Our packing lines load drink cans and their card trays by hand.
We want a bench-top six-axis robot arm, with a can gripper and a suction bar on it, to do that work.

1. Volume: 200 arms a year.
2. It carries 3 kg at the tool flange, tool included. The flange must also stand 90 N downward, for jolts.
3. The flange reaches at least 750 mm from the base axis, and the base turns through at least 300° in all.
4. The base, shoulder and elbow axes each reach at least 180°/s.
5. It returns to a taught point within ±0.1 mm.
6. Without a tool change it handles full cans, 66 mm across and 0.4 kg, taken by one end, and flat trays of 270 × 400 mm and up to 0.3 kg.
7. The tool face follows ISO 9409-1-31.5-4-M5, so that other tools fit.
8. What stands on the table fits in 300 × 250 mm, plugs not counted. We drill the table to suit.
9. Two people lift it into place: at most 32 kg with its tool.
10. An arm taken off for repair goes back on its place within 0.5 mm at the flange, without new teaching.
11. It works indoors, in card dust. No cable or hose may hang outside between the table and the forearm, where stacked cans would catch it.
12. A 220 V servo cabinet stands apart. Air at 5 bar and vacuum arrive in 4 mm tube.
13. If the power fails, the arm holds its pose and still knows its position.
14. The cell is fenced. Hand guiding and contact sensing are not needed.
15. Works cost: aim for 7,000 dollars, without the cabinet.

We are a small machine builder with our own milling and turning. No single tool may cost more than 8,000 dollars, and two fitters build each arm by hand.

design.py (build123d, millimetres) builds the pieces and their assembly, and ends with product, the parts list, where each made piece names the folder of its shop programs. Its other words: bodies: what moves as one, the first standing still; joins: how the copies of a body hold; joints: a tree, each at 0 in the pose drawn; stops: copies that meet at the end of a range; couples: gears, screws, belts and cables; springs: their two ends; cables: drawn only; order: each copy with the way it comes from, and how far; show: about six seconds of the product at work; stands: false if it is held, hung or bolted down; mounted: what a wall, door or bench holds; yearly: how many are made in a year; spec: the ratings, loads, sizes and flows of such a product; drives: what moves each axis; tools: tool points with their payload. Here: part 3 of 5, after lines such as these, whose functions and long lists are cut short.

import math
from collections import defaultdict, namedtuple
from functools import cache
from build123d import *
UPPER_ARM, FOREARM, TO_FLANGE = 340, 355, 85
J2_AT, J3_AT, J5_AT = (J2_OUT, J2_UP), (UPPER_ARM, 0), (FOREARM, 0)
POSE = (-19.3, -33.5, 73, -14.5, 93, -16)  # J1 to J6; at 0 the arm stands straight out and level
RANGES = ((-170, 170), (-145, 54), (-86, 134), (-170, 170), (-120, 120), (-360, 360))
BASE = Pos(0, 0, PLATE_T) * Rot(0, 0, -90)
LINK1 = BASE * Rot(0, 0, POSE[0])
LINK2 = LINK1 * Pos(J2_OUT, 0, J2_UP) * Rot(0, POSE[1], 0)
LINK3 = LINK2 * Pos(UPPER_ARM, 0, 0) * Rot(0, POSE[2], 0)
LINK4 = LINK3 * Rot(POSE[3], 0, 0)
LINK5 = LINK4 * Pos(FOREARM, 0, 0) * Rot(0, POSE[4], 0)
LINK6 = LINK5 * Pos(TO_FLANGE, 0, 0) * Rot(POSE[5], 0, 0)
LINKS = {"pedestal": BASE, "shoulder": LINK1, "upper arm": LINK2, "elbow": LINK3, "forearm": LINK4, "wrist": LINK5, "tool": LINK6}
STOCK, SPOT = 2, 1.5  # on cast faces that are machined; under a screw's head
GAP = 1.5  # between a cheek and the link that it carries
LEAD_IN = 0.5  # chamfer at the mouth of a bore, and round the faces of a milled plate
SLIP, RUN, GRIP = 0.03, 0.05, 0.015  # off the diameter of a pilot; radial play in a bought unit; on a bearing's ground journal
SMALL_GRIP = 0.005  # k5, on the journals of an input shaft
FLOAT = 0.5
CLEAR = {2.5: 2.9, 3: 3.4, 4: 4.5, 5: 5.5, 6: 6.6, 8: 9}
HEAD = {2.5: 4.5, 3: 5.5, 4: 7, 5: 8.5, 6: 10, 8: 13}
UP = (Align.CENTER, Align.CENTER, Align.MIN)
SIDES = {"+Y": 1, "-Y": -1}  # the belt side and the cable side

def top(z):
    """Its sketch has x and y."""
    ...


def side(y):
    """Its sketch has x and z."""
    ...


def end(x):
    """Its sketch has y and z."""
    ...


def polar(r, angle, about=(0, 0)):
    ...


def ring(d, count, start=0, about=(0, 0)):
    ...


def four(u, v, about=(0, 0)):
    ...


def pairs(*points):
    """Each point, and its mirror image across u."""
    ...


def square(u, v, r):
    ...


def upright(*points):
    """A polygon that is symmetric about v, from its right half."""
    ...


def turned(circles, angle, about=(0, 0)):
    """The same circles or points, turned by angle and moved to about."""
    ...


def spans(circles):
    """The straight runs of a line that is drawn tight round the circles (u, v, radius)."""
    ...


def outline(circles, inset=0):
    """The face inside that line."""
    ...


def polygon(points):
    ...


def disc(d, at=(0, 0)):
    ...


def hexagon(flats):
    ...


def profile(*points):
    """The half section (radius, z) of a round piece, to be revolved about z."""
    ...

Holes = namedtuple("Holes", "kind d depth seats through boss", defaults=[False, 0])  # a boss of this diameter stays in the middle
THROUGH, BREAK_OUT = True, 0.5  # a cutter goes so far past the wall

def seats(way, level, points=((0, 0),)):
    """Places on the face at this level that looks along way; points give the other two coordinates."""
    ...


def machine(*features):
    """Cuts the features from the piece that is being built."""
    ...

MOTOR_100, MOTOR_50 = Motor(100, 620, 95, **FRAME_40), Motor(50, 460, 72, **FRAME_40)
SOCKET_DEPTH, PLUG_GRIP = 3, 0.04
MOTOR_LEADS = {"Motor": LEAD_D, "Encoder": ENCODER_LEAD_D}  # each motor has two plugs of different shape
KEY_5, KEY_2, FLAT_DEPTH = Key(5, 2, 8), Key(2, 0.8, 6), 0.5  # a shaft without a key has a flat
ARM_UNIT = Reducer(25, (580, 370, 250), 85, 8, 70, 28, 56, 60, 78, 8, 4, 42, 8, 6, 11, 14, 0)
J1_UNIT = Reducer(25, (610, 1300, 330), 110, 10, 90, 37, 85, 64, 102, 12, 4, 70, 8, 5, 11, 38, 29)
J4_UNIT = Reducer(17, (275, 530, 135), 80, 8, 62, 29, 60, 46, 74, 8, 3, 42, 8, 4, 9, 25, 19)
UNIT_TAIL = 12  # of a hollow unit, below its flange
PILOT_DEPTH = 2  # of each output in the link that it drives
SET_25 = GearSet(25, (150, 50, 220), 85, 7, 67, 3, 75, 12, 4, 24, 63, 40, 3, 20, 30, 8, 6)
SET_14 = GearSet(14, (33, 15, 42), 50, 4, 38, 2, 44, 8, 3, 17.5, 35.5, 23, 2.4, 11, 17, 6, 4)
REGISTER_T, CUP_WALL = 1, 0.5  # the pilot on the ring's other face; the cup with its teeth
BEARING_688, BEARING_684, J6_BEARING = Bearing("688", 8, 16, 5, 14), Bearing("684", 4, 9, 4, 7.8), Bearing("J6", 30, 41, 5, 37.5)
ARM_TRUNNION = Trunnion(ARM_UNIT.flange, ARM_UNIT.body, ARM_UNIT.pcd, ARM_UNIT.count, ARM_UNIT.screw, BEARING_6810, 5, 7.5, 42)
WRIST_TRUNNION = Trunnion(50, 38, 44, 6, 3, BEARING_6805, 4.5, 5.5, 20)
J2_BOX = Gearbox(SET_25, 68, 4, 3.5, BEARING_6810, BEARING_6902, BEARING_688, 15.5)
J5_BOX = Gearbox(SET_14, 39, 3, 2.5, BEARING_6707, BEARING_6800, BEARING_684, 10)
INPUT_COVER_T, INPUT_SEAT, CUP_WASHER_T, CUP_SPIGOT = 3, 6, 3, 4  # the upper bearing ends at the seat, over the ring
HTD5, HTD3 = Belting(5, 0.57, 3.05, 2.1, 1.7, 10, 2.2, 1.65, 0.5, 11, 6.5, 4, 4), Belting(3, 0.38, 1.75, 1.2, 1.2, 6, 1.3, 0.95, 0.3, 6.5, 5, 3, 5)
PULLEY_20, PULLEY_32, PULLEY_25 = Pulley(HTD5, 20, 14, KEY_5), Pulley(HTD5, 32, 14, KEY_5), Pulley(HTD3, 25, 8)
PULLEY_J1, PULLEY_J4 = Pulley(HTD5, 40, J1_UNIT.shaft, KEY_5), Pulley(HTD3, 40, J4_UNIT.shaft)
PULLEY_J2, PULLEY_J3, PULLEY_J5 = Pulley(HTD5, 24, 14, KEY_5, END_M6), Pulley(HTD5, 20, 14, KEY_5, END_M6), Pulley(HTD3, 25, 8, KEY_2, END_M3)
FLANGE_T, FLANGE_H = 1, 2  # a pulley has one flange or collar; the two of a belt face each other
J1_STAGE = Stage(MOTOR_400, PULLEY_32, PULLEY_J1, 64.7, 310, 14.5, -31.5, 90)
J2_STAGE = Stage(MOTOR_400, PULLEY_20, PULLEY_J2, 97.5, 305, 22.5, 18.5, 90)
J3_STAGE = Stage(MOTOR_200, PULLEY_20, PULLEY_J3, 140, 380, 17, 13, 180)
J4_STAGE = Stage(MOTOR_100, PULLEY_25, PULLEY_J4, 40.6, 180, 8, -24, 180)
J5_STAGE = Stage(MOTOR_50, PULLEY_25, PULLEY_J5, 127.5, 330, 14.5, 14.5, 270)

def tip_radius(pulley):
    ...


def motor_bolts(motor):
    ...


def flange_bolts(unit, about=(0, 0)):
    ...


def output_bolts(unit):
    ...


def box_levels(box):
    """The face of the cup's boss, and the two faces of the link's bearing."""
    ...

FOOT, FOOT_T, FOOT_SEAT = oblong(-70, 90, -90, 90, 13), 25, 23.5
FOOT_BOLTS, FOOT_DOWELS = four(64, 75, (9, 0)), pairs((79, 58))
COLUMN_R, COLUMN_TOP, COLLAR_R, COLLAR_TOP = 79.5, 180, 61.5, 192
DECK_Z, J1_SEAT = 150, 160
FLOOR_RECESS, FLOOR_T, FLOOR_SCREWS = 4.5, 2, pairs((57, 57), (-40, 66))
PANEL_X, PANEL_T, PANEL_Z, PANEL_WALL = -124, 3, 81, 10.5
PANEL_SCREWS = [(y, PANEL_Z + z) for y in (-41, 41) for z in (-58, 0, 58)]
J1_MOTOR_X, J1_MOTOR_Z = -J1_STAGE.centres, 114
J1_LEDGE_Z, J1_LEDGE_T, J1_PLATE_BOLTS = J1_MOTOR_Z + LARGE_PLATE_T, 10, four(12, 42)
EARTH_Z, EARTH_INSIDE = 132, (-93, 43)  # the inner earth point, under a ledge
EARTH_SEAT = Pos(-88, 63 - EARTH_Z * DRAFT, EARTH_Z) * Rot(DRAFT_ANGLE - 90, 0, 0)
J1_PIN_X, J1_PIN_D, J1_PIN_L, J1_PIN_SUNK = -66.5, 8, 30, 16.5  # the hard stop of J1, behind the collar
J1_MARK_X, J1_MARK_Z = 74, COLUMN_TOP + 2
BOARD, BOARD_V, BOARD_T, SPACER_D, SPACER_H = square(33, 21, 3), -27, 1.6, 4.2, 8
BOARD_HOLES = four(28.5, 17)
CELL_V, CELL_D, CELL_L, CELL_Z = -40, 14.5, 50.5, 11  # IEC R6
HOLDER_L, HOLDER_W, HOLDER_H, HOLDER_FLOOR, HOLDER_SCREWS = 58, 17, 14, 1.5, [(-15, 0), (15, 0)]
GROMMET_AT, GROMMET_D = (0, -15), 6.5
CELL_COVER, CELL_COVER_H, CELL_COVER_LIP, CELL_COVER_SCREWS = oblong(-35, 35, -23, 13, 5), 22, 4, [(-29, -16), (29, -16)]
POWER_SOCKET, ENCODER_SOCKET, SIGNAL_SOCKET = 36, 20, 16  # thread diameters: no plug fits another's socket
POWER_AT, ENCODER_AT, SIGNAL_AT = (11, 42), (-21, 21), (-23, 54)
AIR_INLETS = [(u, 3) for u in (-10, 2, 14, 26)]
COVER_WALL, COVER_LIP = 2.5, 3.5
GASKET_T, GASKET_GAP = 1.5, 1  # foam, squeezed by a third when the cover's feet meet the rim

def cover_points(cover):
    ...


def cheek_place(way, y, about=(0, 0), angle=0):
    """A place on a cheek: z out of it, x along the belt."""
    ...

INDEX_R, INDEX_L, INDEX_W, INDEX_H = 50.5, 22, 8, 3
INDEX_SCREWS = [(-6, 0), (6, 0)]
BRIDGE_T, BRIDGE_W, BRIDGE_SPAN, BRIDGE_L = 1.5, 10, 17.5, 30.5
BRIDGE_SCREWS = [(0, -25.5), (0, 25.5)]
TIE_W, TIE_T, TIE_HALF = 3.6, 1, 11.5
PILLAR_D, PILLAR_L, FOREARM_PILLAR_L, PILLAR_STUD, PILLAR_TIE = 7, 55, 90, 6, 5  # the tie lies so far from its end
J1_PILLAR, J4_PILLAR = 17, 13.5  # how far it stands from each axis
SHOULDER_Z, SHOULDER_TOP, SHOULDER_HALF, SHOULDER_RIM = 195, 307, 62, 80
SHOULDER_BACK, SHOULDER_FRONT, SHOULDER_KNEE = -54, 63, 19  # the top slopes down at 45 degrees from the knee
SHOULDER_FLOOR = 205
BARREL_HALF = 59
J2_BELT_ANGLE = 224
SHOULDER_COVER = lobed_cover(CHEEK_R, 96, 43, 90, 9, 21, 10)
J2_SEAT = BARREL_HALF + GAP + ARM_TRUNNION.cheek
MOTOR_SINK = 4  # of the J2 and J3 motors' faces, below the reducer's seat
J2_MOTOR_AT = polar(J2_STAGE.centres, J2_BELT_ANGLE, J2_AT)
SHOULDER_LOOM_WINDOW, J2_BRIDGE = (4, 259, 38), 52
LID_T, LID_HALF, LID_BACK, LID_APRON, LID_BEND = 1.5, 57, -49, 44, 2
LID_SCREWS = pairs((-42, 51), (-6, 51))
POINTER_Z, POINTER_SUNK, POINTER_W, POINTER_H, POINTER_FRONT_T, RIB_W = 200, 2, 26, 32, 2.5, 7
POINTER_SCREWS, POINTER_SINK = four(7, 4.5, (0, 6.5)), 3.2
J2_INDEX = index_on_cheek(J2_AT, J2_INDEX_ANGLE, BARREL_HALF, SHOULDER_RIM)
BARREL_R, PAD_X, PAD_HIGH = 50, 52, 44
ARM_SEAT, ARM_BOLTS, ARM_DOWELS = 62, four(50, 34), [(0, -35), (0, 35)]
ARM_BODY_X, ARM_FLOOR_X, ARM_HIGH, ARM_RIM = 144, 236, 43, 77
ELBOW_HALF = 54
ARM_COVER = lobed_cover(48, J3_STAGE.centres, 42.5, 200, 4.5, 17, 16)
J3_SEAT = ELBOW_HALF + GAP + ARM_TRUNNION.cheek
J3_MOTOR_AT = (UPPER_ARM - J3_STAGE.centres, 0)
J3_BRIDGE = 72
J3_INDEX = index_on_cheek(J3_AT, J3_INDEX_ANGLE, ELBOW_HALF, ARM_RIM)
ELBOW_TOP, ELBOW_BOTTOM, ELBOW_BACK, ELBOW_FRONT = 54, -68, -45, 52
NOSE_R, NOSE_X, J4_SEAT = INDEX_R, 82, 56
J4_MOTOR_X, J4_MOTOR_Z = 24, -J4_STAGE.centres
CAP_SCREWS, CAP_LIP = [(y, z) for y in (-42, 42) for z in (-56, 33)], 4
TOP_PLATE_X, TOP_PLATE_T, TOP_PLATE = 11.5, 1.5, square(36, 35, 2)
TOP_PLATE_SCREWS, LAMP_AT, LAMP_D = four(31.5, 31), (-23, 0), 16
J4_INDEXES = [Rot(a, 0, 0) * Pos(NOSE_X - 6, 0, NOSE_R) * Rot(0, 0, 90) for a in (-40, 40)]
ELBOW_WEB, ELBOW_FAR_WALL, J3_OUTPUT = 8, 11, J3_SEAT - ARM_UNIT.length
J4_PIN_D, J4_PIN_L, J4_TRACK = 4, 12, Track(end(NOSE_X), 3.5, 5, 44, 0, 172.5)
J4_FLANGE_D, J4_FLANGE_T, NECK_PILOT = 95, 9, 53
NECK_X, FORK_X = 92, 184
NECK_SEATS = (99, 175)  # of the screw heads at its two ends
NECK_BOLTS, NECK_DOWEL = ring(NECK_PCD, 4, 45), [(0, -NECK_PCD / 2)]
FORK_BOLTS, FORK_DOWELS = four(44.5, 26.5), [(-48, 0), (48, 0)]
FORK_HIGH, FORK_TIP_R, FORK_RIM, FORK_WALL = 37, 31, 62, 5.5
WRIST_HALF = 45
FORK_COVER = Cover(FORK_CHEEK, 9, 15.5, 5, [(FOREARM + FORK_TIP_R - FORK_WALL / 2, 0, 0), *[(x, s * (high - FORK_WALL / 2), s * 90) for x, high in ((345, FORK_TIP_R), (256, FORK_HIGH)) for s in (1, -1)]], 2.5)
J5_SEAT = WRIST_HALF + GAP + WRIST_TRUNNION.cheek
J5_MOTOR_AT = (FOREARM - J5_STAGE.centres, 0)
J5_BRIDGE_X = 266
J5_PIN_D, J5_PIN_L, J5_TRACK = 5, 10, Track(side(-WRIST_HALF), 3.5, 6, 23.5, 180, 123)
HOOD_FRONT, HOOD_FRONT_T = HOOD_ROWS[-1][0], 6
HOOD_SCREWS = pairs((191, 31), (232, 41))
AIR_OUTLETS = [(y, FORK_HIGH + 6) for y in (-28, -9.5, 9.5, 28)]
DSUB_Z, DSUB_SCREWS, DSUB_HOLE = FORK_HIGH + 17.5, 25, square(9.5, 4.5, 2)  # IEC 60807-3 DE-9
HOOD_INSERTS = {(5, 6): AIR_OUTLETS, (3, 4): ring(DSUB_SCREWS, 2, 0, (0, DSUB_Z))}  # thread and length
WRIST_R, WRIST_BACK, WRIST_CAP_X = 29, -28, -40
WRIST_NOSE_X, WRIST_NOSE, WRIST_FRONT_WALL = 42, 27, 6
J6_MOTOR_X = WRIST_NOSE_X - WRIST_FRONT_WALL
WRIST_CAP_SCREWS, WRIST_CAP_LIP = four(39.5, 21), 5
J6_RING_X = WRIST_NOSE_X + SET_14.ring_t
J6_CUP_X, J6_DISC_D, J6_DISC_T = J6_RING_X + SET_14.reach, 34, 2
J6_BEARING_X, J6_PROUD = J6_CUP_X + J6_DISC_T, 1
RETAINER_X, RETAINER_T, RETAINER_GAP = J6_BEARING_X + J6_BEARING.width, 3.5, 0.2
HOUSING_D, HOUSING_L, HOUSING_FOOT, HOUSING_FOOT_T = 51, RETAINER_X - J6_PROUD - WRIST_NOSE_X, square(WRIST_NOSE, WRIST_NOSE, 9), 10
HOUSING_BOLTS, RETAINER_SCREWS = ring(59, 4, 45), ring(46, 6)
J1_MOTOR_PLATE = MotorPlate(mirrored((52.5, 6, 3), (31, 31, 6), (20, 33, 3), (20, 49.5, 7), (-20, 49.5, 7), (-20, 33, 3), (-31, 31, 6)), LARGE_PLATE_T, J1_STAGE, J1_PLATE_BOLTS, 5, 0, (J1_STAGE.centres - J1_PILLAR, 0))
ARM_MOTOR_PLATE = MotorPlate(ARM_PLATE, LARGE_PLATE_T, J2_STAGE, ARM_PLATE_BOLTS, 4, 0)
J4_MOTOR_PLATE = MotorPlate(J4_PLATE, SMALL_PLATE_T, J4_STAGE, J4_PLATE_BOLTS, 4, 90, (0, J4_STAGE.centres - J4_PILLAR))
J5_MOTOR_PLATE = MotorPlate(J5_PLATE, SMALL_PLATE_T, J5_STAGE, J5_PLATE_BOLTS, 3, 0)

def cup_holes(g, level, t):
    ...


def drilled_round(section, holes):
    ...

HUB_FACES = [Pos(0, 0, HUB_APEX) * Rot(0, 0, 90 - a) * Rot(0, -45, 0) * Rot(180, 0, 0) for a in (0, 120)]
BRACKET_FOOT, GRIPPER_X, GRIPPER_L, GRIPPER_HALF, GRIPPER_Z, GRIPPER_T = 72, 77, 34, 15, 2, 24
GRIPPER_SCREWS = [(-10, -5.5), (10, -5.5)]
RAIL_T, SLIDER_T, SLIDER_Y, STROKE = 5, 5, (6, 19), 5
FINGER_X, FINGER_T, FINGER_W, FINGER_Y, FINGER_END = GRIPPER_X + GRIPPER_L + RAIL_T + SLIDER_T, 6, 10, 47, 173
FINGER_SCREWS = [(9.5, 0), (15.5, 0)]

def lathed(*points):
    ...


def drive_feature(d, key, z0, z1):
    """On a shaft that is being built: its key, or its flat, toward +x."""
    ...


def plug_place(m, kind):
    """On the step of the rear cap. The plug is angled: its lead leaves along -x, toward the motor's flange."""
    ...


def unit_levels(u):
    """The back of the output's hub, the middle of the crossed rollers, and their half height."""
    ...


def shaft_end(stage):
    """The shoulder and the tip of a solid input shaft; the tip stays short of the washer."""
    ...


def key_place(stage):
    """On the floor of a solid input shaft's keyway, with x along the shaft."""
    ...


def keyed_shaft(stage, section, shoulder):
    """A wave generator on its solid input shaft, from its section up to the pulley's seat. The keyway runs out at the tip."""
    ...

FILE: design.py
def make_wave_generator(u, stage):
    (hub, _, _), s, cam, tip = unit_levels(u), u.shaft / 2, u.cup / 2 - 0.8 - RUN, stage.level
    if not u.hollow:
        low, high, neck, shoulder = hub + 0.8 + RUN, u.flange_t - 2 - RUN, u.flange_t + 2 + RUN, shaft_end(stage)[0]
        section = [(0, low), (s + 3, low), (s + 3, -2), (cam, -2), (cam, high - 1), (s + 3, high - 1), (s + 3, high), (s, high), (s, neck), (s + 2, neck), (s + 2, shoulder)]
        return keyed_shaft(stage, section, shoulder)
    with BuildPart() as generator:
        revolve(profile((u.hollow / 2, tip), (s - LEAD_IN, tip), (s, tip + LEAD_IN), (s, RUN - 9), (cam, RUN - 9), (cam, -2), (s, -2), (s, u.length - 5 - RUN), (u.hollow / 2, u.length - 5 - RUN)))
        drive_feature(u.shaft, stage.large.key, tip + (1 if stage.large.key else -1), -UNIT_TAIL - 0.5)
    return generator.part

def make_gear_ring(g):
    f, pilot, bore, t, c = (g.flange - SLIP) / 2, (g.pilot - SLIP) / 2, g.cup / 2 + RUN, g.ring_t, 0.3
    section = [(bore, -g.pilot_t), (pilot - c, -g.pilot_t), (pilot, c - g.pilot_t), (pilot, 0), (f - c, 0), (f, c), (f, t), (pilot, t), (pilot, t + REGISTER_T), (bore, t + REGISTER_T)]
    return drilled_round(section, Holes("drill", CLEAR[g.screw], t, seats("+Z", t, flange_bolts(g))))


def make_gear_cup(g):
    cup, floor, rim = g.cup / 2, g.boss_t - g.reach, g.ring_t - 0.5
    section = [(g.bore / 2, -g.reach), (g.boss / 2, -g.reach), (g.boss / 2, floor - CUP_WALL), (cup, floor - CUP_WALL), (cup, rim), (cup - CUP_WALL, rim), (cup - CUP_WALL, floor), (g.bore / 2, floor)]
    return drilled_round(section, cup_holes(g, floor, g.boss_t))


def cam_section(g, hub, z=0):
    """The wave generator's cam with its ball race, on a hub of this radius; z is the seat of the ring."""
    cam, low, high = g.cup / 2 - CUP_WALL - RUN, z - 2, z + g.ring_t - 1.5
    return [(hub, low), (cam, low), (cam, high), (hub, high)]


def input_seats(box):
    """The lower faces of the input shaft's lower and upper bearing."""
    g = box.gears
    return box_levels(box)[0] + g.boss_t + CUP_WASHER_T - box.lower.width, box.flange_t + g.ring_t + INPUT_SEAT - box.upper.width


def make_input_generator(box, stage):
    """It comes on its shaft. The pulley's nose clamps the upper bearing."""
    (low, high), tail, journal = input_seats(box), (box.lower.bore + SMALL_GRIP) / 2, (box.upper.bore + SMALL_GRIP) / 2
    step, waist, hub, shoulder = low + box.lower.width, tail + 0.75, journal + 1.25, shaft_end(stage)[0] - 0.2
    section = [(0, low), (tail - 0.3, low), (tail, low + 0.3), (tail, step), (waist, step), (waist, -2), (hub, -2), *cam_section(box.gears, hub, box.flange_t), (hub, high), (journal, high), (journal, shoulder)]
    return keyed_shaft(stage, section, shoulder)


# The wave generator of J6 sits on the motor's shaft; one set screw of its hub bears on the flat, and one beside it
J6_HUB_D, J6_HUB_L, J6_GRUB_Z = 16, 7, -4.5
J6_GRUBS = Holes("tap", HTD3.grub, (J6_HUB_D - MOTOR_50.shaft) / 2 + BREAK_OUT, [Rot(0, 0, a) * seats("+X", J6_HUB_D / 2, [(0, J6_GRUB_Z)])[0] for a in (0, 90)], THROUGH)


def make_j6_generator():
    hub, bore, c = J6_HUB_D / 2, (MOTOR_50.shaft + GRIP) / 2, LEAD_IN
    *cam, (_, high) = cam_section(SET_14, hub)
    return drilled_round([(bore, -J6_HUB_L), (hub, -J6_HUB_L), *cam, (bore + c, high), (bore, high - c)], J6_GRUBS)


def make_belt(stage):
    """From the motor's axis at the origin to the reducer's along +x; the teeth are drawn on the free runs."""
    b = stage.small.belting
    wheels = [(0, 0, tip_radius(stage.small)), (stage.centres, 0, tip_radius(stage.large))]
    teeth = []
    for start, stop in spans(wheels):
        along, count = (stop - start).normalized(), int(((stop - start).length - 24) / b.pitch)
        for k in range(count + 1):
            at = (start + stop) / 2 + along * (k - count / 2) * b.pitch + Vector(-along.Y, along.X) * (b.tooth_h - b.tooth / 2)
            teeth.append(disc(b.tooth, (at.X, at.Y)))
    with BuildPart() as belt:
        extrude(outline(wheels, -b.back) - outline(wheels) + teeth, b.width, dir=(0, 0, 1))
    return belt.part


def make_lip_seal(seal):
    """Its rubber case is 0.3 larger than its bore; the lips are drawn as they lie on the shaft."""
    i, o, w, t = (seal.inner - SLIP) / 2, (seal.outer + 0.3) / 2, seal.width, min(1.5, 0.15 * (seal.outer - seal.inner))
    return lathed((i, -t / 3), (i + 2 * t / 3, 0), (o, 0), (o, -w), (o - t, -w), (o - t, -t), (i + 4 * t / 3, -t), (i + t, 2 * t / 3 - w), (i, t - w), (i + 0.4 * t, -t))


def make_cable_bush(t):
    """It lines a trunnion, and its barb springs out behind the tip; the split lets it shrink to go in."""
    r, tip, face = t.bore / 2, -t.cheek - GAP - t.bearing.width, t.flange_t
    with BuildPart() as bush:
        revolve(profile((r - 1.2, tip - 1.5), (r - 0.4, tip - 1.5), (r + 0.5, tip + 0.4), (r, tip + 0.9), (r, face), (r + 3, face), (r + 3, face + 1), (r, face + 1), (r - 1.2, face - 0.5)))
        Box(2 * r, 3.5, 60, align=(Align.MIN, Align.CENTER, Align.CENTER), mode=Mode.SUBTRACT)
    return bush.part


def race(b):
    """The line on which the two rings part, round the balls."""
    r, v = b.bore / 2 + 0.16 * (b.outer - b.bore), (b.outer - b.bore) / 20
    return [(r, 0), (r, b.width / 2 - v), (r + v, b.width / 2), (r, b.width / 2 + v), (r, b.width)]


def make_inner_ring(b):
    return lathed((b.bore / 2, b.width), (b.bore / 2, 0), *race(b))


def make_outer_ring(b):
    return lathed((b.outer / 2, b.width), (b.outer / 2, 0), *[(r + RUN, z) for r, z in race(b)])


@cache
def make_screw(d, length, button=False):
    r, head, c = d / 2, HEAD[d] / 2, 0.12 * d
    crown = [(0.95 * d, 0), (0.95 * d, 0.08 * d), (0.75 * d, 0.36 * d), (0.4 * d, 0.55 * d)] if button else [(head, 0), (head, 0.9 * d), (head - 0.1 * d, d)]
    high = crown[-1][1]
    with BuildPart() as screw:
        revolve(profile((0, -length), (r - c, -length), (r, c - length), (r, 0), *crown, (0, high)))
        extrude(top(high) * hexagon(0.63 * d if button else {2.5: 2, 3: 2.5, 4: 3, 5: 4, 6: 5, 8: 6}[d]), -0.55 * high, mode=Mode.SUBTRACT)
    return screw.part


def make_set_screw(b):
    r = b.grub / 2
    with BuildPart() as screw:
        revolve(profile((0, -b.grub_l), (0.77 * r, -b.grub_l), (r, 0.24 * r - b.grub_l), (r, 0), (0, 0)))
        extrude(hexagon(r), -r, mode=Mode.SUBTRACT)
    return screw.part


def make_dowel(d, length):
    r, c = d / 2, d / 10
    return lathed((0, 0), (r - c, 0), (r, c), (r, length - c), (r - c, length), (0, length))


def make_ring(inner, outer, t):
    return lathed((inner / 2, 0), (outer / 2, 0), (outer / 2, t), (inner / 2, t))


def make_insert(d, length):
    return lathed((d / 2, 0), (d / 2 + 0.5, 0), (d / 2 + 0.5, -length), (d / 2, -length))


def make_nut(d, flats, t):
    with BuildPart() as nut:
        extrude(hexagon(flats), t)
        Cylinder(d / 2, t, align=UP, mode=Mode.SUBTRACT)
    return nut.part


def make_pillar(length):
    with BuildPart() as pillar:
        revolve(profile((0, -PILLAR_STUD), (2, -PILLAR_STUD), (2, 0), (PILLAR_D / 2, 0), (PILLAR_D / 2, length), (0, length)))
        extrude(top(length - 2.5) * (disc(2 * PILLAR_D) - hexagon(5.5)), 2.5, dir=(0, 0, 1), mode=Mode.SUBTRACT)
    return pillar.part


def make_cell():
    r = CELL_D / 2
    return lathed((0, 0), (r, 0), (r, CELL_L - 1), (2.5, CELL_L - 1), (2.5, CELL_L), (0, CELL_L))


def make_cell_holder():
    """Its walls spring over the cell."""
    with BuildPart() as holder:
        Box(HOLDER_L, HOLDER_W, HOLDER_H, align=UP)
        extrude(end(0) * disc(CELL_D, (0, CELL_Z)), CELL_L / 2, both=True, mode=Mode.SUBTRACT)
        machine(Holes("spot", 6.5, CELL_Z - HOLDER_FLOOR, seats("+Z", CELL_Z, HOLDER_SCREWS)), Holes("drill", CLEAR[3], HOLDER_FLOOR, seats("-Z", 0, HOLDER_SCREWS)))
    return holder.part


def make_grommet():
    r, t = GROMMET_D / 2, PANEL_T
    return lathed((1.5, -t - 1.5), (r + 0.3, -t - 1.5), (r + 0.8, -t), (r, -t), (r, 0), (r + 1.5, 0), (r + 1.5, 1.5), (1.5, 1.5))


LUG_T, LUG_L, LOCK_WASHER_T, EARTH_WASHER_T = 0.8, 10, 0.5, 0.8


def make_lock_washer():
    with BuildPart() as washer:
        extrude(disc(8) - disc(4.3) - [Rot(0, 0, k * 360 / 11) * polygon(four(1, 0.25, (4, 0))) for k in range(11)], LOCK_WASHER_T)
    return washer.part


def make_earth_lug():
    """A ring terminal; its lead leaves along -x."""
    with BuildPart() as lug:
        extrude(outline([(0, 0, 4), (-6, 0, 1.5)]) - disc(4.3), LUG_T)
        extrude(end(-5) * disc(3.8, (0, 2)), 5 - LUG_L)
    return lug.part


SOCKET_TAIL = 7


def make_socket(d):
    """A round socket with a keyed insert; its collar bears on z = 0."""
    r = d / 2
    with BuildPart() as socket:
        revolve(profile((0, -SOCKET_TAIL), (r, -SOCKET_TAIL), (r, 0), (r + 2.5, 0), (r + 2.5, 2.5), (r, 2.5), (r, 16), (r - 1.5, 16), (r - 1.5, 7), (0, 7)))
        extrude(top(7) * polygon(four(1, 1, (0, r - 2))), 8)
        extrude([top(7) * disc(1.2, p) for p in ring(d - 9, 8) + [(0, 0)]], 6, dir=(0, 0, 1))
    return socket.part


FITTING_L, FITTING_TAIL = 16, 11


@cache
def make_air_fitting():
    """A push-in mouth for 4 mm tube, an M5 thread, and a barb behind it."""
    with BuildPart() as fitting:
        revolve(profile((1, -FITTING_TAIL), (1.5, -FITTING_TAIL), (1.5, -6), (2.5, -6), (2.5, 0), (4.5, 0), (4.5, 13), (3, 13), (3, 14.5), (4.2, 14.5), (4.2, FITTING_L), (2, FITTING_L), (2, 6), (1, 6)))
        extrude(hexagon(9.5) - disc(8), 4)
    return fitting.part


def make_signal_outlet():
    with BuildPart() as dsub:
        extrude(outline(square(15.5, 6, 1)), 1)
        extrude(outline(upright((7.4, -4, 2), (8.6, 4, 2))), 7)
        extrude(outline(DSUB_HOLE, 0.3), -HOOD_FRONT_T - 1)
        machine(Holes("drill", 3.1, 1, seats("+Z", 1, ring(DSUB_SCREWS, 2))), Holes("drill", 1.1, 5, seats("+Z", 7, [(2.77 * (k - 2), 1.4) for k in range(5)] + [(2.77 * (k - 1.5), -1.4) for k in range(4)])))
    return dsub.part


LAMP_L = 20


def make_lamp():
    return lathed((0, -LAMP_L), (6, -LAMP_L), (6, -12), (LAMP_D / 2, -12), (LAMP_D / 2, 0), (9.5, 0), (9.5, 0.8), (8, 1.5), (0, 2))


# Each cup is on a sprung stem that slides in a threaded sleeve; sizes run down the slope of the hub's face
STEM_TOP, STEM_THREAD, STEM_END, CUP_END, STEM_STROKE = 74, (94, 123), 140, 146, 10
SPRING_ENDS, SPRING_D, SPRING_WIRE, SPRING_TURNS, SPRING_FREE = (98, 119), 5.6, 0.6, 9, 28  # inside the sleeve


def make_suction_sleeve():
    (t0, t1), seat = STEM_THREAD, SPRING_ENDS[0]
    return lathed((2 + RUN, t0), (5, t0), (5, t1), (3.5 + RUN, t1), (3.5 + RUN, seat), (2 + RUN, seat))


def make_suction_stem():
    t0, piston, collar = STEM_THREAD[0], SPRING_ENDS[1], STEM_THREAD[1] + STEM_STROKE
    rod = [(2.5, STEM_TOP), (4, STEM_TOP), (4, STEM_TOP + 7), (3, STEM_TOP + 7), (3, t0), (2, t0), (2, piston), (3.5, piston), (3.5, collar), (6, collar)]
    return lathed(*rod, (6, STEM_END - 3), (3, STEM_END - 3), (3, STEM_END - 1.5), (3.6, STEM_END - 1.5), (3, STEM_END), (1, STEM_END), (1, STEM_TOP + 5), (2.5, STEM_TOP + 5))


def make_suction_spring():
    low, high = SPRING_ENDS[0] + SPRING_WIRE / 2, SPRING_ENDS[1] - SPRING_WIRE / 2
    coil = Edge.make_helix((high - low) / SPRING_TURNS, high - low, SPRING_D / 2, (0, 0, low))
    with BuildPart() as spring:
        sweep(Plane(coil @ 0, z_dir=coil % 0) * disc(SPRING_WIRE), coil, is_frenet=True)
    return spring.part


def make_suction_cup():
    return lathed((3, STEM_END - 3), (6, STEM_END - 3), (6, STEM_END + 2), (11, CUP_END - 0.6), (11, CUP_END), (9.5, CUP_END), (3, STEM_END + 2.5))


def make_cup_fitting():
    return lathed((1, -4), (2.5, -4), (2.5, 0), (4.5, 0), (5, 3), (5, 12), (3, 12), (3, 9), (2, 9), (2, 3), (1, 3))


def make_release_ring():
    return lathed((2, 9), (3, 9), (3, 13), (5.5, 13), (5.5, 15), (2, 15))


RAIL_X = GRIPPER_X + GRIPPER_L
GRIPPER_PORTS = [(GRIPPER_X + 7, 6), (GRIPPER_X + 20, -4)]
GRIPPER_HOLES = [Holes("tap", 4, 8.5, seats("-X", GRIPPER_X, turned(GRIPPER_SCREWS, 0, (0, -GRIPPER_Z))), THROUGH), Holes("tap", 5, 5, seats("-Y", -GRIPPER_HALF, GRIPPER_PORTS), THROUGH)]
SLIDER_HOLES = Holes("tap", 3, 7, seats("+X", FINGER_X, FINGER_SCREWS), THROUGH)


def slider_section(play=0):
    """Its foot runs in a T-slot of the rail."""
    a, b, x = 2.5 + play, 4 + play, RAIL_X - play
    return [(x, -b), (RAIL_X + 2.5 + play, -b), (RAIL_X + 2.5 + play, -a), (RAIL_X + RAIL_T + RUN, -a), (RAIL_X + RAIL_T + RUN, a), (RAIL_X + 2.5 + play, a), (RAIL_X + 2.5 + play, b), (x, b)]


def make_gripper_body():
    with BuildPart() as body:
        extrude(end(GRIPPER_X) * outline(square(GRIPPER_HALF, GRIPPER_T / 2, 1.5)), GRIPPER_L - 1)
        extrude(end(RAIL_X - 1) * outline(square(SLIDER_Y[1] + 2, 6.5, 0.5)), RAIL_T + 1)
        for y1 in (SLIDER_Y[1], STROKE - SLIDER_Y[0]):
            extrude(side(y1) * polygon(slider_section(RUN)), SLIDER_Y[1] - SLIDER_Y[0] + STROKE, dir=(0, -1, 0), mode=Mode.SUBTRACT)
        machine(*GRIPPER_HOLES, Holes("drill", 3, 4, seats("+Z", GRIPPER_T / 2, pairs((RAIL_X - 6, 8)))), Holes("drill", 2, 3, seats("+Z", GRIPPER_T / 2, pairs((RAIL_X - 18, 8)))))
    return body.part


def make_gripper_slider():
    with BuildPart() as slider:
        extrude(side(SLIDER_Y[0]) * polygon(slider_section()), SLIDER_Y[1] - SLIDER_Y[0], dir=(0, 1, 0))
        extrude(side(SLIDER_Y[0]) * polygon(four((SLIDER_T - RUN) / 2, FINGER_W / 2, (FINGER_X - (SLIDER_T - RUN) / 2, 0))), SLIDER_Y[1] - SLIDER_Y[0], dir=(0, 1, 0))
        machine(SLIDER_HOLES)
    return slider.part


ELBOW_FITTING_L, ELBOW_FITTING_Z = 13, 7


def make_port_elbow():
    """Its tube leaves along -x."""
    with BuildPart() as elbow:
        revolve(profile((0, -4), (2.5, -4), (2.5, 0), (4, 0), (4, 11), (0, 11)))
        extrude(end(0) * disc(7.6, (0, ELBOW_FITTING_Z)), -ELBOW_FITTING_L)
        extrude(end(-5) * disc(4, (0, ELBOW_FITTING_Z)), 5 - ELBOW_FITTING_L, mode=Mode.SUBTRACT)
    return elbow.part


def make_tube_tie():
    return make_ring(10.4, 10.4 + 2 * TIE_T, TIE_W)


# ================================================================ Where each copy goes, in the order of assembly
PLACES, BODIES, JOINS, JOINTS, STOPS, SPRINGS, COUPLES, DRIVES = defaultdict(list), defaultdict(list), [], [], [], [], [], []
MOTORS = {}  # of each joint: its motor's body, type, place, encoder cap and brake
OVER = Rot(180, 0, 0)
OUT, BACK = (0, 0, 1), (0, 0, -1)

# Reduction of the strain-wave gear; rated and peak torque at the joint in N m; degrees a second, at 4500 rpm or less;
# and what the gear bears in N m, as a mean and as a repeated peak. Rated is at most the motor's torque through belt and gear at 72 %.
Gearing = namedtuple("Gearing", "ratio rated peak speed bears")
GEARING = {
    "J1": Gearing(80, 70, 150, 250, (113, 178)),
    "J2": Gearing(100, 105, 150, 220, (140, 204)),
    "J3": Gearing(100, 45, 80, 250, (75, 110)),
    "J4": Gearing(50, 18, 35, 330, (34, 44)),
    "J5": Gearing(80, 9, 20, 330, (14, 30)),
    "J6": Gearing(50, 5.5, 15, 540, (9, 23)),
}
PULLEY_NAMES = {
    PULLEY_20: "Pulley 20T", PULLEY_25: "Pulley 25T", PULLEY_32: "Pulley 32T",
    PULLEY_J1: "J1 pulley", PULLEY_J2: "J2 pulley", PULLEY_J3: "J3 pulley", PULLEY_J4: "J4 pulley", PULLEY_J5: "J5 pulley",
}


def xyz(vector):
    return [round(c, 4) for c in vector]


def heading(place, way=OUT):
    return (place * Pos(*way)).position - place.position


def fit(body, piece, *places):
    """Enters copies of a piece on a body, and gives their names."""
    names = [f"{piece}-{len(PLACES[piece]) + k + 1}" for k in range(len(places))]
    PLACES[piece] += places
    BODIES[body] += names
    return names


def step(names, place, way=OUT, travel=40):
    return {"put": names, "from": xyz(heading(place, way)), "travel": travel}


def put(body, piece, *places, way=OUT, travel=40, join=None):
    """The step that brings these copies in along their own z, or along way."""
    names = fit(body, piece, *places)
    if join:
        JOINS.extend([name, *join] for name in names)
    return step(names, places[0], way, travel)


def screws(body, d, length, frame, places, button=False):
    return put(body, f"{'Button screw' if button else 'Screw'} M{d}x{length}", *[frame * p for p in places], travel=length + 5)


def sunk_screws(body, d, length, places):
    """Their heads lie in scallops of a link: each comes in from the side, and then along its axis."""
    link = LINKS[body]
    return [{"put": screws(body, d, length, link, [p])["put"], "path": [xyz(heading(link * p) * (length + 1)), xyz(heading(link, (0, p.position.Y, p.position.Z)))]} for p in places]


def dowels(body, d, length, frame, places, into):
    """They are m6 in H7 holes, and shut in by the mating piece."""
    return put(body, f"Dowel {d}x{length}", *[frame * p * Pos(0, 0, -length / 2) for p in places], travel=length, join=(into, "press"))


def aside(name, steps, place, way=OUT, travel=150):
    """A group that is built on the bench, and the step that brings it in."""
    return [{"group": name, "steps": steps}, step(["@" + name], place, way, travel)]


def hinge(name, on, moves, place, **more):
    JOINTS.append({"name": name, "type": "hinge", "on": on, "moves": moves, "at": xyz(place.position), "axis": xyz(heading(place)), **more})


def main_axis(joint, on, moves, place):
    k = int(joint[1]) - 1
    hinge(joint, on, moves, place, range=[round(limit - POSE[k], 1) for limit in RANGES[k]])


def pulley_steps(body, pulley, place, way):
    b, screw = pulley.belting, pulley.end
    wheel = put(body, PULLEY_NAMES[pulley], place, way=way)
    if screw:
        floor = place * Pos(0, 0, screw.recess - FLANGE_T) * OVER
        return [wheel, put(body, f"End washer M{screw.d}", floor, travel=10), screws(body, screw.d, screw.length, floor, [Pos(0, 0, screw.washer_t)], button=True)]
    seat = pulley.bore / 2 + (pulley.key.height if pulley.key else -FLAT_DEPTH) + b.grub_l
    return [wheel, put(body, f"Set screw M{b.grub}", place * Pos(seat, 0, -b.collar / 2) * Rot(0, 90, 0), travel=15)]


def input_pulley(joint, stage, fixed):
    """The pulley on a reducer's input; it comes over the shaft's free end. A solid shaft first gets its key."""
    body, pulley = f"{joint} input", stage.large
    key = [put(body, f"Key {pulley.key.width}", fixed * key_place(stage), way=(1, 0, 0), travel=12)] if pulley.end else []
    return key + pulley_steps(body, pulley, fixed * Pos(0, 0, stage.level + pulley.belting.face) * OVER, BACK if pulley.end else OUT)


def motor_step(joint, on, m, place):
    name, gearing = f"Motor {m.watts} W", GEARING[joint]
    stator, brake, encoder = (fit(on, f"{name} {part}", place)[0] for part in ("stator", "brake", "encoder"))
    rotor = fit(f"{joint} motor", f"{name} rotor", place)[0]
    hinge(f"{joint} motor", on, f"{joint} motor", place)
    DRIVES.append({"joint": joint, "by": [stator, rotor], "rated": gearing.rated, "peak": gearing.peak, "speed": gearing.speed, "brake": True})
    MOTORS[joint] = (on, m, place, encoder, brake)
    return step([stator, brake, encoder, rotor], place)


def plug_steps(on, m, place, encoder, brake):
    """A motor's two plugs, which come from behind its cap, and the tie round their leads."""
    path = [xyz(heading(place, move)) for move in ((SOCKET_DEPTH + 0.5, 0, 0), (0, 0, -m.cap), (-m.step, 0, 0), (0, 0, -60))]
    plugs = [{"put": put(on, f"{kind} plug {m.plug}", place * plug_place(m, kind), join=(encoder, "press"))["put"], "path": path} for kind in MOTOR_LEADS]  # they latch
    return [*plugs, tie_step(on, f"Motor tie {m.size}", place * Plane((0, 0, m.cap + 6 - m.length), (0, 0, 1), (0, 1, 0)).location, brake)]


def tie_step(body, piece, place, round_copy=None):
    names = fit(body, piece, place)
    if round_copy:
        JOINS.append([names[0], round_copy, "tie"])
    return {"put": names, "in_place": "tied"}


def gear_couple(joint, fast, generator, cup):
    COUPLES.append({"follows": fast, "drive": joint, "ratio": -GEARING[joint].ratio, "between": [generator, cup], "unit": True})


def bearing_step(b, outer_body, inner_body, place, way=OUT, outer_on=None, inner_on=None):
    """Its two rings; one of them is pressed on the copy that is named."""
    rings = fit(outer_body, f"Bearing {b.name} outer ring", place) + fit(inner_body, f"Bearing {b.name} inner ring", place)
    JOINS.extend([name, seat, "press"] for name, seat in zip(rings, (outer_on, inner_on)) if seat)
    return step(rings, place, way)


def unit_steps(joint, name, on, moves, unit, stage, fixed, turning):
    """A strain-wave unit and the screws of its flange; a hollow one brings its pulley."""
    main_axis(joint, on, moves, fixed)
    hinge(f"{joint} input", on, f"{joint} input", fixed)
    parts = fit(on, f"{name} circular spline", fixed) + fit(moves, f"{name} flexspline", turning) + fit(f"{joint} input", f"{name} wave generator", fixed)
    gear_couple(joint, f"{joint} input", parts[2], parts[1])
    steps = aside(f"{joint} reducer", [step(parts, fixed), *input_pulley(joint, stage, fixed)], fixed) if unit.hollow else [step(parts, fixed)]
    return [*steps, screws(on, unit.screw, 20 if unit is J1_UNIT else 16, fixed, seats("+Z", unit.flange_t, flange_bolts(unit)))]


def cup_steps(joint, body, g, place):
    """The cup of a gear set, whose ring stands at place, and the washer and screws that clamp it."""
    floor = place * Pos(0, 0, g.boss_t - g.reach)
    washer, length = ("J2 cup washer", 20) if g is SET_25 else ("Wrist cup washer", 14)
    return [put(body, f"{joint} flexspline", place), put(body, washer, floor), screws(body, g.out_screw, length, floor, seats("+Z", CUP_WASHER_T, output_bolts(g)))]


def gearbox_steps(joint, on, moves, box, stage, fixed, turning):
    """Sleeve, ring and cup go in from the belt side; then the input shaft in its cover, and screws through all into the cheek."""
    g, fast, generator, (low, high) = box.gears, f"{joint} input", f"{joint} wave generator-1", input_seats(box)
    main_axis(joint, on, moves, fixed)
    hinge(fast, on, fast, fixed)
    gear_couple(joint, fast, generator, f"{joint} flexspline-1")
    cover = fixed * Pos(0, 0, box.flange_t + g.ring_t)
    return [
        put(on, f"{joint} sleeve", fixed),
        put(on, f"{joint} circular spline", fixed * Pos(0, 0, box.flange_t)),
        *cup_steps(joint, moves, g, turning * Pos(0, 0, box.flange_t)),
        put(moves, f"{joint} input shim ring", turning * Pos(0, 0, low - FLOAT)),
        *aside(fast, [
            put(fast, f"{joint} wave generator", fixed),
            bearing_step(box.lower, moves, fast, fixed * Pos(0, 0, low), BACK, inner_on=generator),
            bearing_step(box.upper, on, fast, fixed * Pos(0, 0, high), inner_on=generator),
            put(on, f"{joint} input cover", cover),
        ], fixed, OUT, 60),
        screws(on, g.screw, 20 if g is SET_25 else 16, cover, seats("+Z", INPUT_COVER_T, flange_bolts(g))),
    ]


def belted_motor(joint, on, stage, plate_name, plate, place, way, length):
    """The motor on its plate comes from way, with the belt hung on its pulley, and is pushed back in its slots to tension it.
    At J1 and J4 the belt slides over the open end of the reducer's pulley; at the others that pulley goes in last."""
    m, b, motor = stage.motor, stage.small.belting, place * Rot(0, 0, stage.turn)
    steps = [
        motor_step(joint, on, m, motor),
        put(on, plate_name, place),
        screws(on, m.screw, 12 if m.size == 60 else 8, motor, seats("-Z", -m.flange, motor_bolts(m))),
        *pulley_steps(f"{joint} motor", stage.small, motor * Pos(0, 0, stage.rise), OUT),
        put(on, f"{joint} belt", place * Rot(0, 0, plate.along) * Pos(0, 0, stage.rise + (b.face - b.width) / 2)),
    ]
    if plate.pillar:
        steps.append(put(on, "Loom pillar", place * Pos(*plate.pillar) * OVER, travel=10))
    COUPLES.append({"follows": f"{joint} motor", "drive": f"{joint} input", "between": [BODIES[f"{joint} motor"][1], PULLEY_NAMES[stage.large] + "-1"], "belt": f"{joint} belt-1"})
    pulley = input_pulley(joint, stage, PLACES[("Arm" if joint == "J3" else joint) + " wave generator"][0]) if stage.large.end else []
    heads = seats("+Z", plate.t, plate.slots) if way is OUT else seats("-Z", 0, plate.slots)
    return [*aside(f"{joint} motor", steps, place, way), *pulley, screws(on, plate.screw, length, place, heads)]


def hang(joint, on, moves, link, at, half, trunnion, stage, box=None):
    """A link between two cheeks: the reducer is on the belt side, a ball bearing on a hollow trunnion on the other."""
    bearing, outer, inner, seat, large = trunnion.bearing, LINKS[on], LINKS[moves], half + GAP + trunnion.cheek, trunnion is ARM_TRUNNION
    fixed, turning, far_seat = outer * cheek_place("+Y", seat, at), inner * cheek_place("+Y", seat), outer * cheek_place("-Y", seat, at)
    kind, race, bench = "Arm" if large else "Wrist", inner * cheek_place("-Y", half - bearing.width), [put(moves, link, inner)]
    if box:
        bench += [bearing_step(box.main, moves, on, turning * Pos(0, 0, box_levels(box)[2]), outer_on=link + "-1"), put(moves, f"{kind} shim ring", race * Pos(0, 0, -FLOAT))]
        drive = gearbox_steps(joint, on, moves, box, stage, fixed, turning)
    else:
        bench += [put(moves, "Arm seal", inner * cheek_place("+Y", half), join=(link + "-1", "press"))]
        drive = unit_steps(joint, "Arm", on, moves, ARM_UNIT, stage, fixed, turning)
        drive += [screws(moves, ARM_UNIT.out_screw, 16, inner, seats("-Y", J3_OUTPUT - ELBOW_WEB, output_bolts(ARM_UNIT)))]
    if not large:
        drive += [put(on, f"Dowel {J5_PIN_D}x{J5_PIN_L}", far_seat * Pos(*polar(J5_TRACK.radius, J5_TRACK.middle), -J5_PIN_L), travel=15, join=("Fork-1", "press"))]
    pin = put(on, f"{kind} trunnion", far_seat)
    return [
        *aside(link.lower(), bench, inner, (1, 0, 0)),
        *drive,
        *aside(f"{joint} trunnion", [pin, bearing_step(bearing, moves, on, race, BACK, inner_on=pin["put"][0])], far_seat, OUT, 40),
        screws(on, trunnion.screw, 12 if large else 10, outer, seats("-Y", -seat - trunnion.flange_t, flange_bolts(trunnion, at))),
        put(on, f"{kind} cable bush", far_seat, join=(pin["put"][0], "snap")),
    ]


def cover_steps(body, name, cover, rim, about=(0, 0), angle=0):
    steps = []
    for way in SIDES:
        place = LINKS[body] * cheek_place(way, rim, about, angle)
        steps += [put(body, f"{name} gasket", place), put(body, f"{name} cover", place * Pos(0, 0, GASKET_GAP)), screws(body, cover.screw, 10, place, seats("+Z", GASKET_GAP + COVER_LIP, cover_points(cover)))]
    return steps


def index_steps(body, place):
    return [put(body, "Index block", LINKS[body] * place), screws(body, 3, 8, LINKS[body] * place, seats("+Z", INDEX_H, INDEX_SCREWS))]


def bridge_steps(body, place):
    return [put(body, "Cable bridge", place), screws(body, 3, 6, place, seats("+Z", BRIDGE_T, BRIDGE_SCREWS))]


def nutted(body, piece, d, place, wall):
    """A socket or lamp that goes through a wall, and its nut."""
    return [put(body, piece, place), put(body, f"Panel nut M{d}", place * Pos(0, 0, -wall) * OVER, travel=20)]


def on_panel(*points):
    return [BASE * p for p in seats("-X", PANEL_X - PANEL_T, turned(points, 0, (0, PANEL_Z)))]


FLOOR_AT, LUG_AT = BASE * Pos(0, 0, FLOOR_RECESS - FLOOR_T), BASE * Pos(*EARTH_INSIDE, J1_LEDGE_Z) * OVER
PANEL_AT = BASE * end(PANEL_X - PANEL_T).location * Pos(0, PANEL_Z)
BOARD_AT = PANEL_AT * Pos(0, BOARD_V, SPACER_H)
CELL_AT = PANEL_AT * Pos(0, CELL_V) * Rot(0, 180, 0)
WASHER_T, FITTING_NUT_T = 1.6, 2.5

# The arm is built and wired on a stand, with the pedestal open below
PEDESTAL_STEPS = [
    put("pedestal", "Pedestal", BASE),
    put("pedestal", f"Dowel {J1_PIN_D}x{J1_PIN_L}", BASE * Pos(J1_PIN_X, 0, COLUMN_TOP - J1_PIN_SUNK), join=("Pedestal-1", "press")),
    *unit_steps("J1", "J1", "pedestal", "shoulder", J1_UNIT, J1_STAGE, BASE * Pos(0, 0, J1_SEAT), LINK1 * Pos(0, 0, J1_SEAT)),
    put("pedestal", "J1 seal", BASE * Pos(0, 0, COLLAR_TOP), join=("Pedestal-1", "press")),
    *belted_motor("J1", "pedestal", J1_STAGE, "J1 motor plate", J1_MOTOR_PLATE, BASE * Pos(J1_MOTOR_X, 0, J1_MOTOR_Z), BACK, 14),
    put("pedestal", "Lock washer", BASE * EARTH_SEAT, travel=10),
    put("pedestal", "Earth washer", BASE * EARTH_SEAT * Pos(0, 0, LOCK_WASHER_T), travel=10),
    screws("pedestal", 4, 8, BASE * EARTH_SEAT, [Pos(0, 0, LOCK_WASHER_T + EARTH_WASHER_T)], button=True),
]

POINTER_AT = LINK1 * Plane((J1_MARK_X, 0, POINTER_Z), (0, -1, 0), (-1, 0, 0)).location
J2_BRIDGE_AT = LINK1 * cheek_place("-Y", J2_SEAT, J2_AT, J2_BELT_ANGLE) * Pos(J2_BRIDGE, 0)
SHOULDER_STEPS = [
    put("shoulder", "J1 cable tube", LINK1 * Pos(0, 0, J1_SEAT + J1_UNIT.length), travel=80),
    put("shoulder", "Shoulder", LINK1),
    screws("shoulder", J1_UNIT.out_screw, 16, LINK1, seats("+Z", SHOULDER_FLOOR - SPOT, output_bolts(J1_UNIT))),
    put("shoulder", "J1 pointer", POINTER_AT, way=BACK),
    screws("shoulder", 3, 16, POINTER_AT, seats("-Z", POINTER_SINK, POINTER_SCREWS)),
    *hang("J2", "shoulder", "upper arm", "Barrel", J2_AT, BARREL_HALF, ARM_TRUNNION, J2_STAGE, J2_BOX),
    *belted_motor("J2", "shoulder", J2_STAGE, "Arm motor plate", ARM_MOTOR_PLATE, LINK1 * cheek_place("+Y", J2_SEAT - MOTOR_SINK, J2_MOTOR_AT, J2_BELT_ANGLE - 180), OUT, 12),
    *bridge_steps("shoulder", J2_BRIDGE_AT),
    *index_steps("shoulder", J2_INDEX),
]

J3_BRIDGE_AT = LINK2 * cheek_place("-Y", J3_SEAT, J3_AT, 180) * Pos(J3_BRIDGE, 0)

UPPER_ARM_STEPS = [
    dowels("upper arm", 6, 16, LINK2, seats("+X", PAD_X, ARM_DOWELS), "Barrel-1"),
    put("upper arm", "Upper arm", LINK2, way=(1, 0, 0)),
    *sunk_screws("upper arm", 8, 25, seats("+X", ARM_SEAT, ARM_BOLTS)),
    *hang("J3", "upper arm", "elbow", "Elbow", J3_AT, ELBOW_HALF, ARM_TRUNNION, J3_STAGE),
    *belted_motor("J3", "upper arm", J3_STAGE, "Arm motor plate", ARM_MOTOR_PLATE, LINK2 * cheek_place("+Y", J3_SEAT - MOTOR_SINK, J3_MOTOR_AT), OUT, 12),
    *bridge_steps("upper arm", J3_BRIDGE_AT),
    *index_steps("upper arm", J3_INDEX),
]

TOP_PLATE_AT = LINK3 * Pos(TOP_PLATE_X, 0, ELBOW_TOP)
LAMP_PLACE = TOP_PLATE_AT * Pos(*LAMP_AT, TOP_PLATE_T)
ELBOW_STEPS = [
    *unit_steps("J4", "J4", "elbow", "forearm", J4_UNIT, J4_STAGE, LINK3 * end(J4_SEAT).location, LINK4 * end(J4_SEAT).location),
    put("elbow", "J4 seal", LINK3 * end(NOSE_X).location, join=("Elbow-1", "press")),
    *belted_motor("J4", "elbow", J4_STAGE, "J4 motor plate", J4_MOTOR_PLATE, LINK3 * end(J4_MOTOR_X).location * Pos(0, J4_MOTOR_Z), BACK, 10),
    *[s for place in J4_INDEXES for s in index_steps("elbow", place)],
]

J4_FLANGE_AT = LINK4 * end(NECK_X - J4_FLANGE_T).location
J5_BRIDGE_AT = LINK4 * cheek_place("-Y", J5_SEAT, (J5_BRIDGE_X, 0))
DSUB_AT = LINK4 * end(HOOD_FRONT).location * Pos(0, DSUB_Z)
HOOD_FITTINGS = [LINK4 * p for p in seats("+X", HOOD_FRONT, AIR_OUTLETS)]
FOREARM_STEPS = [
    put("forearm", "J4 cable tube", LINK4 * end(J4_SEAT + J4_UNIT.length).location, travel=70),
    *aside("J4 flange", [
        put("forearm", "J4 flange", J4_FLANGE_AT),
        put("forearm", f"Dowel {J4_PIN_D}x{J4_PIN_L}", J4_FLANGE_AT * Pos(J4_TRACK.radius, 0, -J4_TRACK.depth - 0.5), way=BACK, travel=15, join=("J4 flange-1", "press")),
    ], J4_FLANGE_AT, OUT, 40),
    screws("forearm", J4_UNIT.out_screw, 16, J4_FLANGE_AT, seats("+Z", J4_FLANGE_T + PILOT_DEPTH, output_bolts(J4_UNIT))),
    put("forearm", "Forearm pillar", J4_FLANGE_AT * Pos(0, -J4_PILLAR, J4_FLANGE_T + PILOT_DEPTH), travel=10),
    dowels("forearm", 5, 12, LINK4, seats("+X", NECK_X, NECK_DOWEL), "J4 flange-1"),
    put("forearm", "Neck", LINK4, way=(1, 0, 0), travel=100),
    *sunk_screws("forearm", 6, 16, seats("+X", NECK_SEATS[0], NECK_BOLTS)),
    dowels("forearm", 5, 12, LINK4, seats("+X", FORK_X, FORK_DOWELS), "Neck-1"),
    put("forearm", "Fork", LINK4, way=(1, 0, 0)),
    *sunk_screws("forearm", 6, 20, seats("-X", NECK_SEATS[1], FORK_BOLTS)),
    *hang("J5", "forearm", "wrist", "Wrist body", J5_AT, WRIST_HALF, WRIST_TRUNNION, J5_STAGE, J5_BOX),
    *belted_motor("J5", "forearm", J5_STAGE, "J5 motor plate", J5_MOTOR_PLATE, LINK4 * cheek_place("+Y", J5_SEAT, J5_MOTOR_AT), OUT, 8),
    *bridge_steps("forearm", J5_BRIDGE_AT),
]

J6_MOTOR_AT, FLANGE_AT = LINK5 * end(J6_MOTOR_X).location * Rot(0, 0, 180), LINK6 * end(0).location
HOUSING_AT, RETAINER_AT, J6_RING_AT = LINK5 * end(WRIST_NOSE_X).location, LINK5 * end(RETAINER_X).location, LINK5 * end(J6_RING_X).location * OVER
J6_GENERATOR_AT = J6_MOTOR_AT * Pos(0, 0, J6_RING_X - J6_MOTOR_X) * OVER
main_axis("J6", "wrist", "tool", FLANGE_AT)
gear_couple("J6", "J6 motor", "J6 wave generator-1", "J6 flexspline-1")
WRIST_STEPS = [
    {**motor_step("J6", "wrist", MOTOR_50, J6_MOTOR_AT), "from": xyz(heading(J6_MOTOR_AT, BACK)), "travel": 100},
    screws("wrist", MOTOR_50.screw, 10, J6_MOTOR_AT, seats("-Z", -MOTOR_50.flange, motor_bolts(MOTOR_50))),
    put("J6 motor", "J6 wave generator", J6_GENERATOR_AT, way=BACK),
    *[put("J6 motor", "Set screw M3", J6_GENERATOR_AT * seat * Pos(0, 0, HTD3.grub_l - (J6_HUB_D - MOTOR_50.shaft) / 2 - flat), travel=15) for seat, flat in zip(J6_GRUBS.seats, (FLAT_DEPTH, 0))],
    put("wrist", "J6 circular spline", J6_RING_AT, way=BACK),
    screws("wrist", SET_14.screw, 8, LINK5, seats("+X", J6_RING_X, flange_bolts(SET_14))),
    *aside("J6 output", [
        put("wrist", "J6 housing", HOUSING_AT),
        bearing_step(J6_BEARING, "wrist", "tool", LINK5 * end(J6_BEARING_X).location, inner_on="Tool flange-1"),
        put("wrist", "J6 retainer", RETAINER_AT),
        screws("wrist", 2.5, 10, RETAINER_AT, seats("+Z", RETAINER_T, RETAINER_SCREWS)),
        put("wrist", "J6 seal", RETAINER_AT * Pos(0, 0, RETAINER_T), join=("J6 retainer-1", "press")),
        put("tool", "Tool flange", FLANGE_AT),
        put("tool", "J6 clamp disc", FLANGE_AT * Pos(0, 0, J6_CUP_X - TO_FLANGE), way=BACK),
        *cup_steps("J6", "tool", SET_14, FLANGE_AT * Pos(0, 0, J6_RING_X - TO_FLANGE) * OVER),
    ], HOUSING_AT, OUT, 40),
    screws("wrist", 4, 16, HOUSING_AT, seats("+Z", HOUSING_FOOT_T, HOUSING_BOLTS)),
]

# Now the loom is threaded, plugged in and tied on both sides of each joint; the panel and the hood come on its two ends
TIE_REACH = PILLAR_L - PILLAR_TIE
LOOM_TIES = (
    ("pedestal", "J1 tie", BASE * Plane((0, 0, J1_MOTOR_Z - TIE_REACH), (0, 0, 1), (0, 1, 0)).location, "Loom pillar-1"),
    ("shoulder", "Bridge tie", J2_BRIDGE_AT),
    ("upper arm", "Bridge tie", J3_BRIDGE_AT),
    ("elbow", "J4 tie", LINK3 * Pos(J4_MOTOR_X - TIE_REACH, 0, 0), "Loom pillar-2"),
    ("forearm", "J4 tie", LINK4 * Pos(NECK_X + PILOT_DEPTH + FOREARM_PILLAR_L - PILLAR_TIE, 0, 0), "Forearm pillar-1"),
    ("forearm", "Pair tie", J5_BRIDGE_AT),
)
LOOM_STEPS = [
    *[s for motor in MOTORS.values() for s in plug_steps(*motor)],
    *[tie_step(*tie) for tie in LOOM_TIES],
    *aside("panel", [
        put("pedestal", "Connector panel", PANEL_AT),
        put("pedestal", "Board spacer", *[BOARD_AT * Pos(*p, -SPACER_H) for p in BOARD_HOLES], way=BACK, join=("Connector panel-1", "press")),  # self-clinching
        *nutted("pedestal", "Power socket", POWER_SOCKET, *on_panel(POWER_AT), PANEL_T),
        *nutted("pedestal", "Encoder socket", ENCODER_SOCKET, *on_panel(ENCODER_AT), PANEL_T),
        *nutted("pedestal", "Signal socket", SIGNAL_SOCKET, *on_panel(SIGNAL_AT), PANEL_T),
        put("pedestal", "Air fitting", *on_panel(*AIR_INLETS), travel=20),
        put("pedestal", "Fitting nut", *[PANEL_AT * Pos(*p, PANEL_T) for p in AIR_INLETS], travel=15),
        put("pedestal", "Grommet", CELL_AT * Pos(*GROMMET_AT), travel=10, join=("Connector panel-1", "snap")),
        put("pedestal", "Cell holder", CELL_AT),
        screws("pedestal", 3, 5, CELL_AT, seats("+Z", HOLDER_FLOOR, HOLDER_SCREWS), button=True),
        put("pedestal", "Encoder board", BOARD_AT),
        screws("pedestal", 3, 6, BOARD_AT, seats("+Z", BOARD_T, BOARD_HOLES)),
    ], PANEL_AT, BACK, 40),
    screws("pedestal", 4, 10, BASE, seats("-X", PANEL_X - PANEL_T, PANEL_SCREWS), button=True),
    put("pedestal", "Earth lug", LUG_AT, travel=10),
    put("pedestal", "Lock washer", LUG_AT * Pos(0, 0, LUG_T), travel=10),
    screws("pedestal", 4, 10, LUG_AT, [Pos(0, 0, LUG_T + LOCK_WASHER_T)]),
    *aside("hood", [
        put("forearm", "Air hood", LINK4),
        # The inserts are knurled, and are melted in
        *[put("forearm", f"Insert M{d}x{length}", *[LINK4 * p for p in seats("+X", HOOD_FRONT, points)], travel=10, join=("Air hood-1", "press")) for (d, length), points in HOOD_INSERTS.items()],
        put("forearm", "Air fitting", *HOOD_FITTINGS, travel=20),
        put("forearm", "Signal outlet", DSUB_AT),
        screws("forearm", 3, 6, DSUB_AT, seats("+Z", 1, ring(DSUB_SCREWS, 2))),
    ], LINK4, OUT, 30),
    screws("forearm", 3, 8, LINK4, seats("+Z", FORK_HIGH + COVER_LIP, HOOD_SCREWS)),
]

COVER_STEPS = [
    put("pedestal", "Floor plate", FLOOR_AT, way=BACK),
    screws("pedestal", 4, 8, FLOOR_AT, seats("-Z", 0, FLOOR_SCREWS), button=True),
    put("pedestal", "Cell", CELL_AT * end(-CELL_L / 2).location * Pos(0, CELL_Z), way=(0, 1, 0), travel=20, join=("Cell holder-1", "snap")),
    put("pedestal", "Battery cover", CELL_AT),
    screws("pedestal", 3, 8, CELL_AT, seats("+Z", CELL_COVER_LIP, CELL_COVER_SCREWS)),
    put("shoulder", "Shoulder lid", LINK1 * Pos(SHOULDER_KNEE, 0, SHOULDER_TOP), way=(-1, 0, 1), travel=60),
    screws("shoulder", 3, 6, LINK1, seats("+Z", SHOULDER_TOP + LID_T, LID_SCREWS), button=True),
    put("wrist", "Wrist cap", LINK5, way=(-1, 0, 0)),
    screws("wrist", 3, 10, LINK5, seats("-X", WRIST_BACK - WRIST_CAP_LIP, WRIST_CAP_SCREWS)),
    *aside("lamp", [put("elbow", "Elbow plate", TOP_PLATE_AT), *nutted("elbow", "Lamp", LAMP_D, LAMP_PLACE, TOP_PLATE_T)], LINK3, OUT, 40),
    screws("elbow", 3, 8, TOP_PLATE_AT, seats("+Z", TOP_PLATE_T, TOP_PLATE_SCREWS), button=True),
    put("elbow", "Elbow cap", LINK3, way=(-1, 0, 0)),
    screws("elbow", 3, 10, LINK3, seats("-X", ELBOW_BACK - CAP_LIP, CAP_SCREWS)),
    *cover_steps("shoulder", "Shoulder", SHOULDER_COVER, SHOULDER_RIM, J2_AT, J2_BELT_ANGLE),
    *cover_steps("upper arm", "Upper arm", ARM_COVER, ARM_RIM, J3_AT, 180),
    *cover_steps("forearm", "Forearm", FORK_COVER, FORK_RIM),
]


def foot_steps(at):
    """A washer and a screw of the foot come in from the side, under the shoulder."""
    seat = BASE * Pos(*at, FOOT_SEAT)
    path = [xyz(heading(seat) * 40), xyz(heading(seat, (0, at[1], 0)))]
    return [{"put": fit("pedestal", piece, seat * Pos(0, 0, z)), "path": path} for piece, z in (("Washer M8", 0), ("Screw M8x35", WASHER_T))]


ARM_STEPS = PEDESTAL_STEPS + SHOULDER_STEPS + UPPER_ARM_STEPS + ELBOW_STEPS + FOREARM_STEPS + WRIST_STEPS + LOOM_STEPS + COVER_STEPS
BASE_STEPS = [
    put("pedestal", "Base plate", BASE),
    dowels("pedestal", 6, 16, BASE, seats("+Z", 0, FOOT_DOWELS), "Base plate-1"),
    *aside("arm", ARM_STEPS, BASE, OUT, 30),
    *[s for p in FOOT_BOLTS for s in foot_steps(p)],
]

SUCTION_FACE, GRIPPER_FACE = (FLANGE_AT * face for face in HUB_FACES)
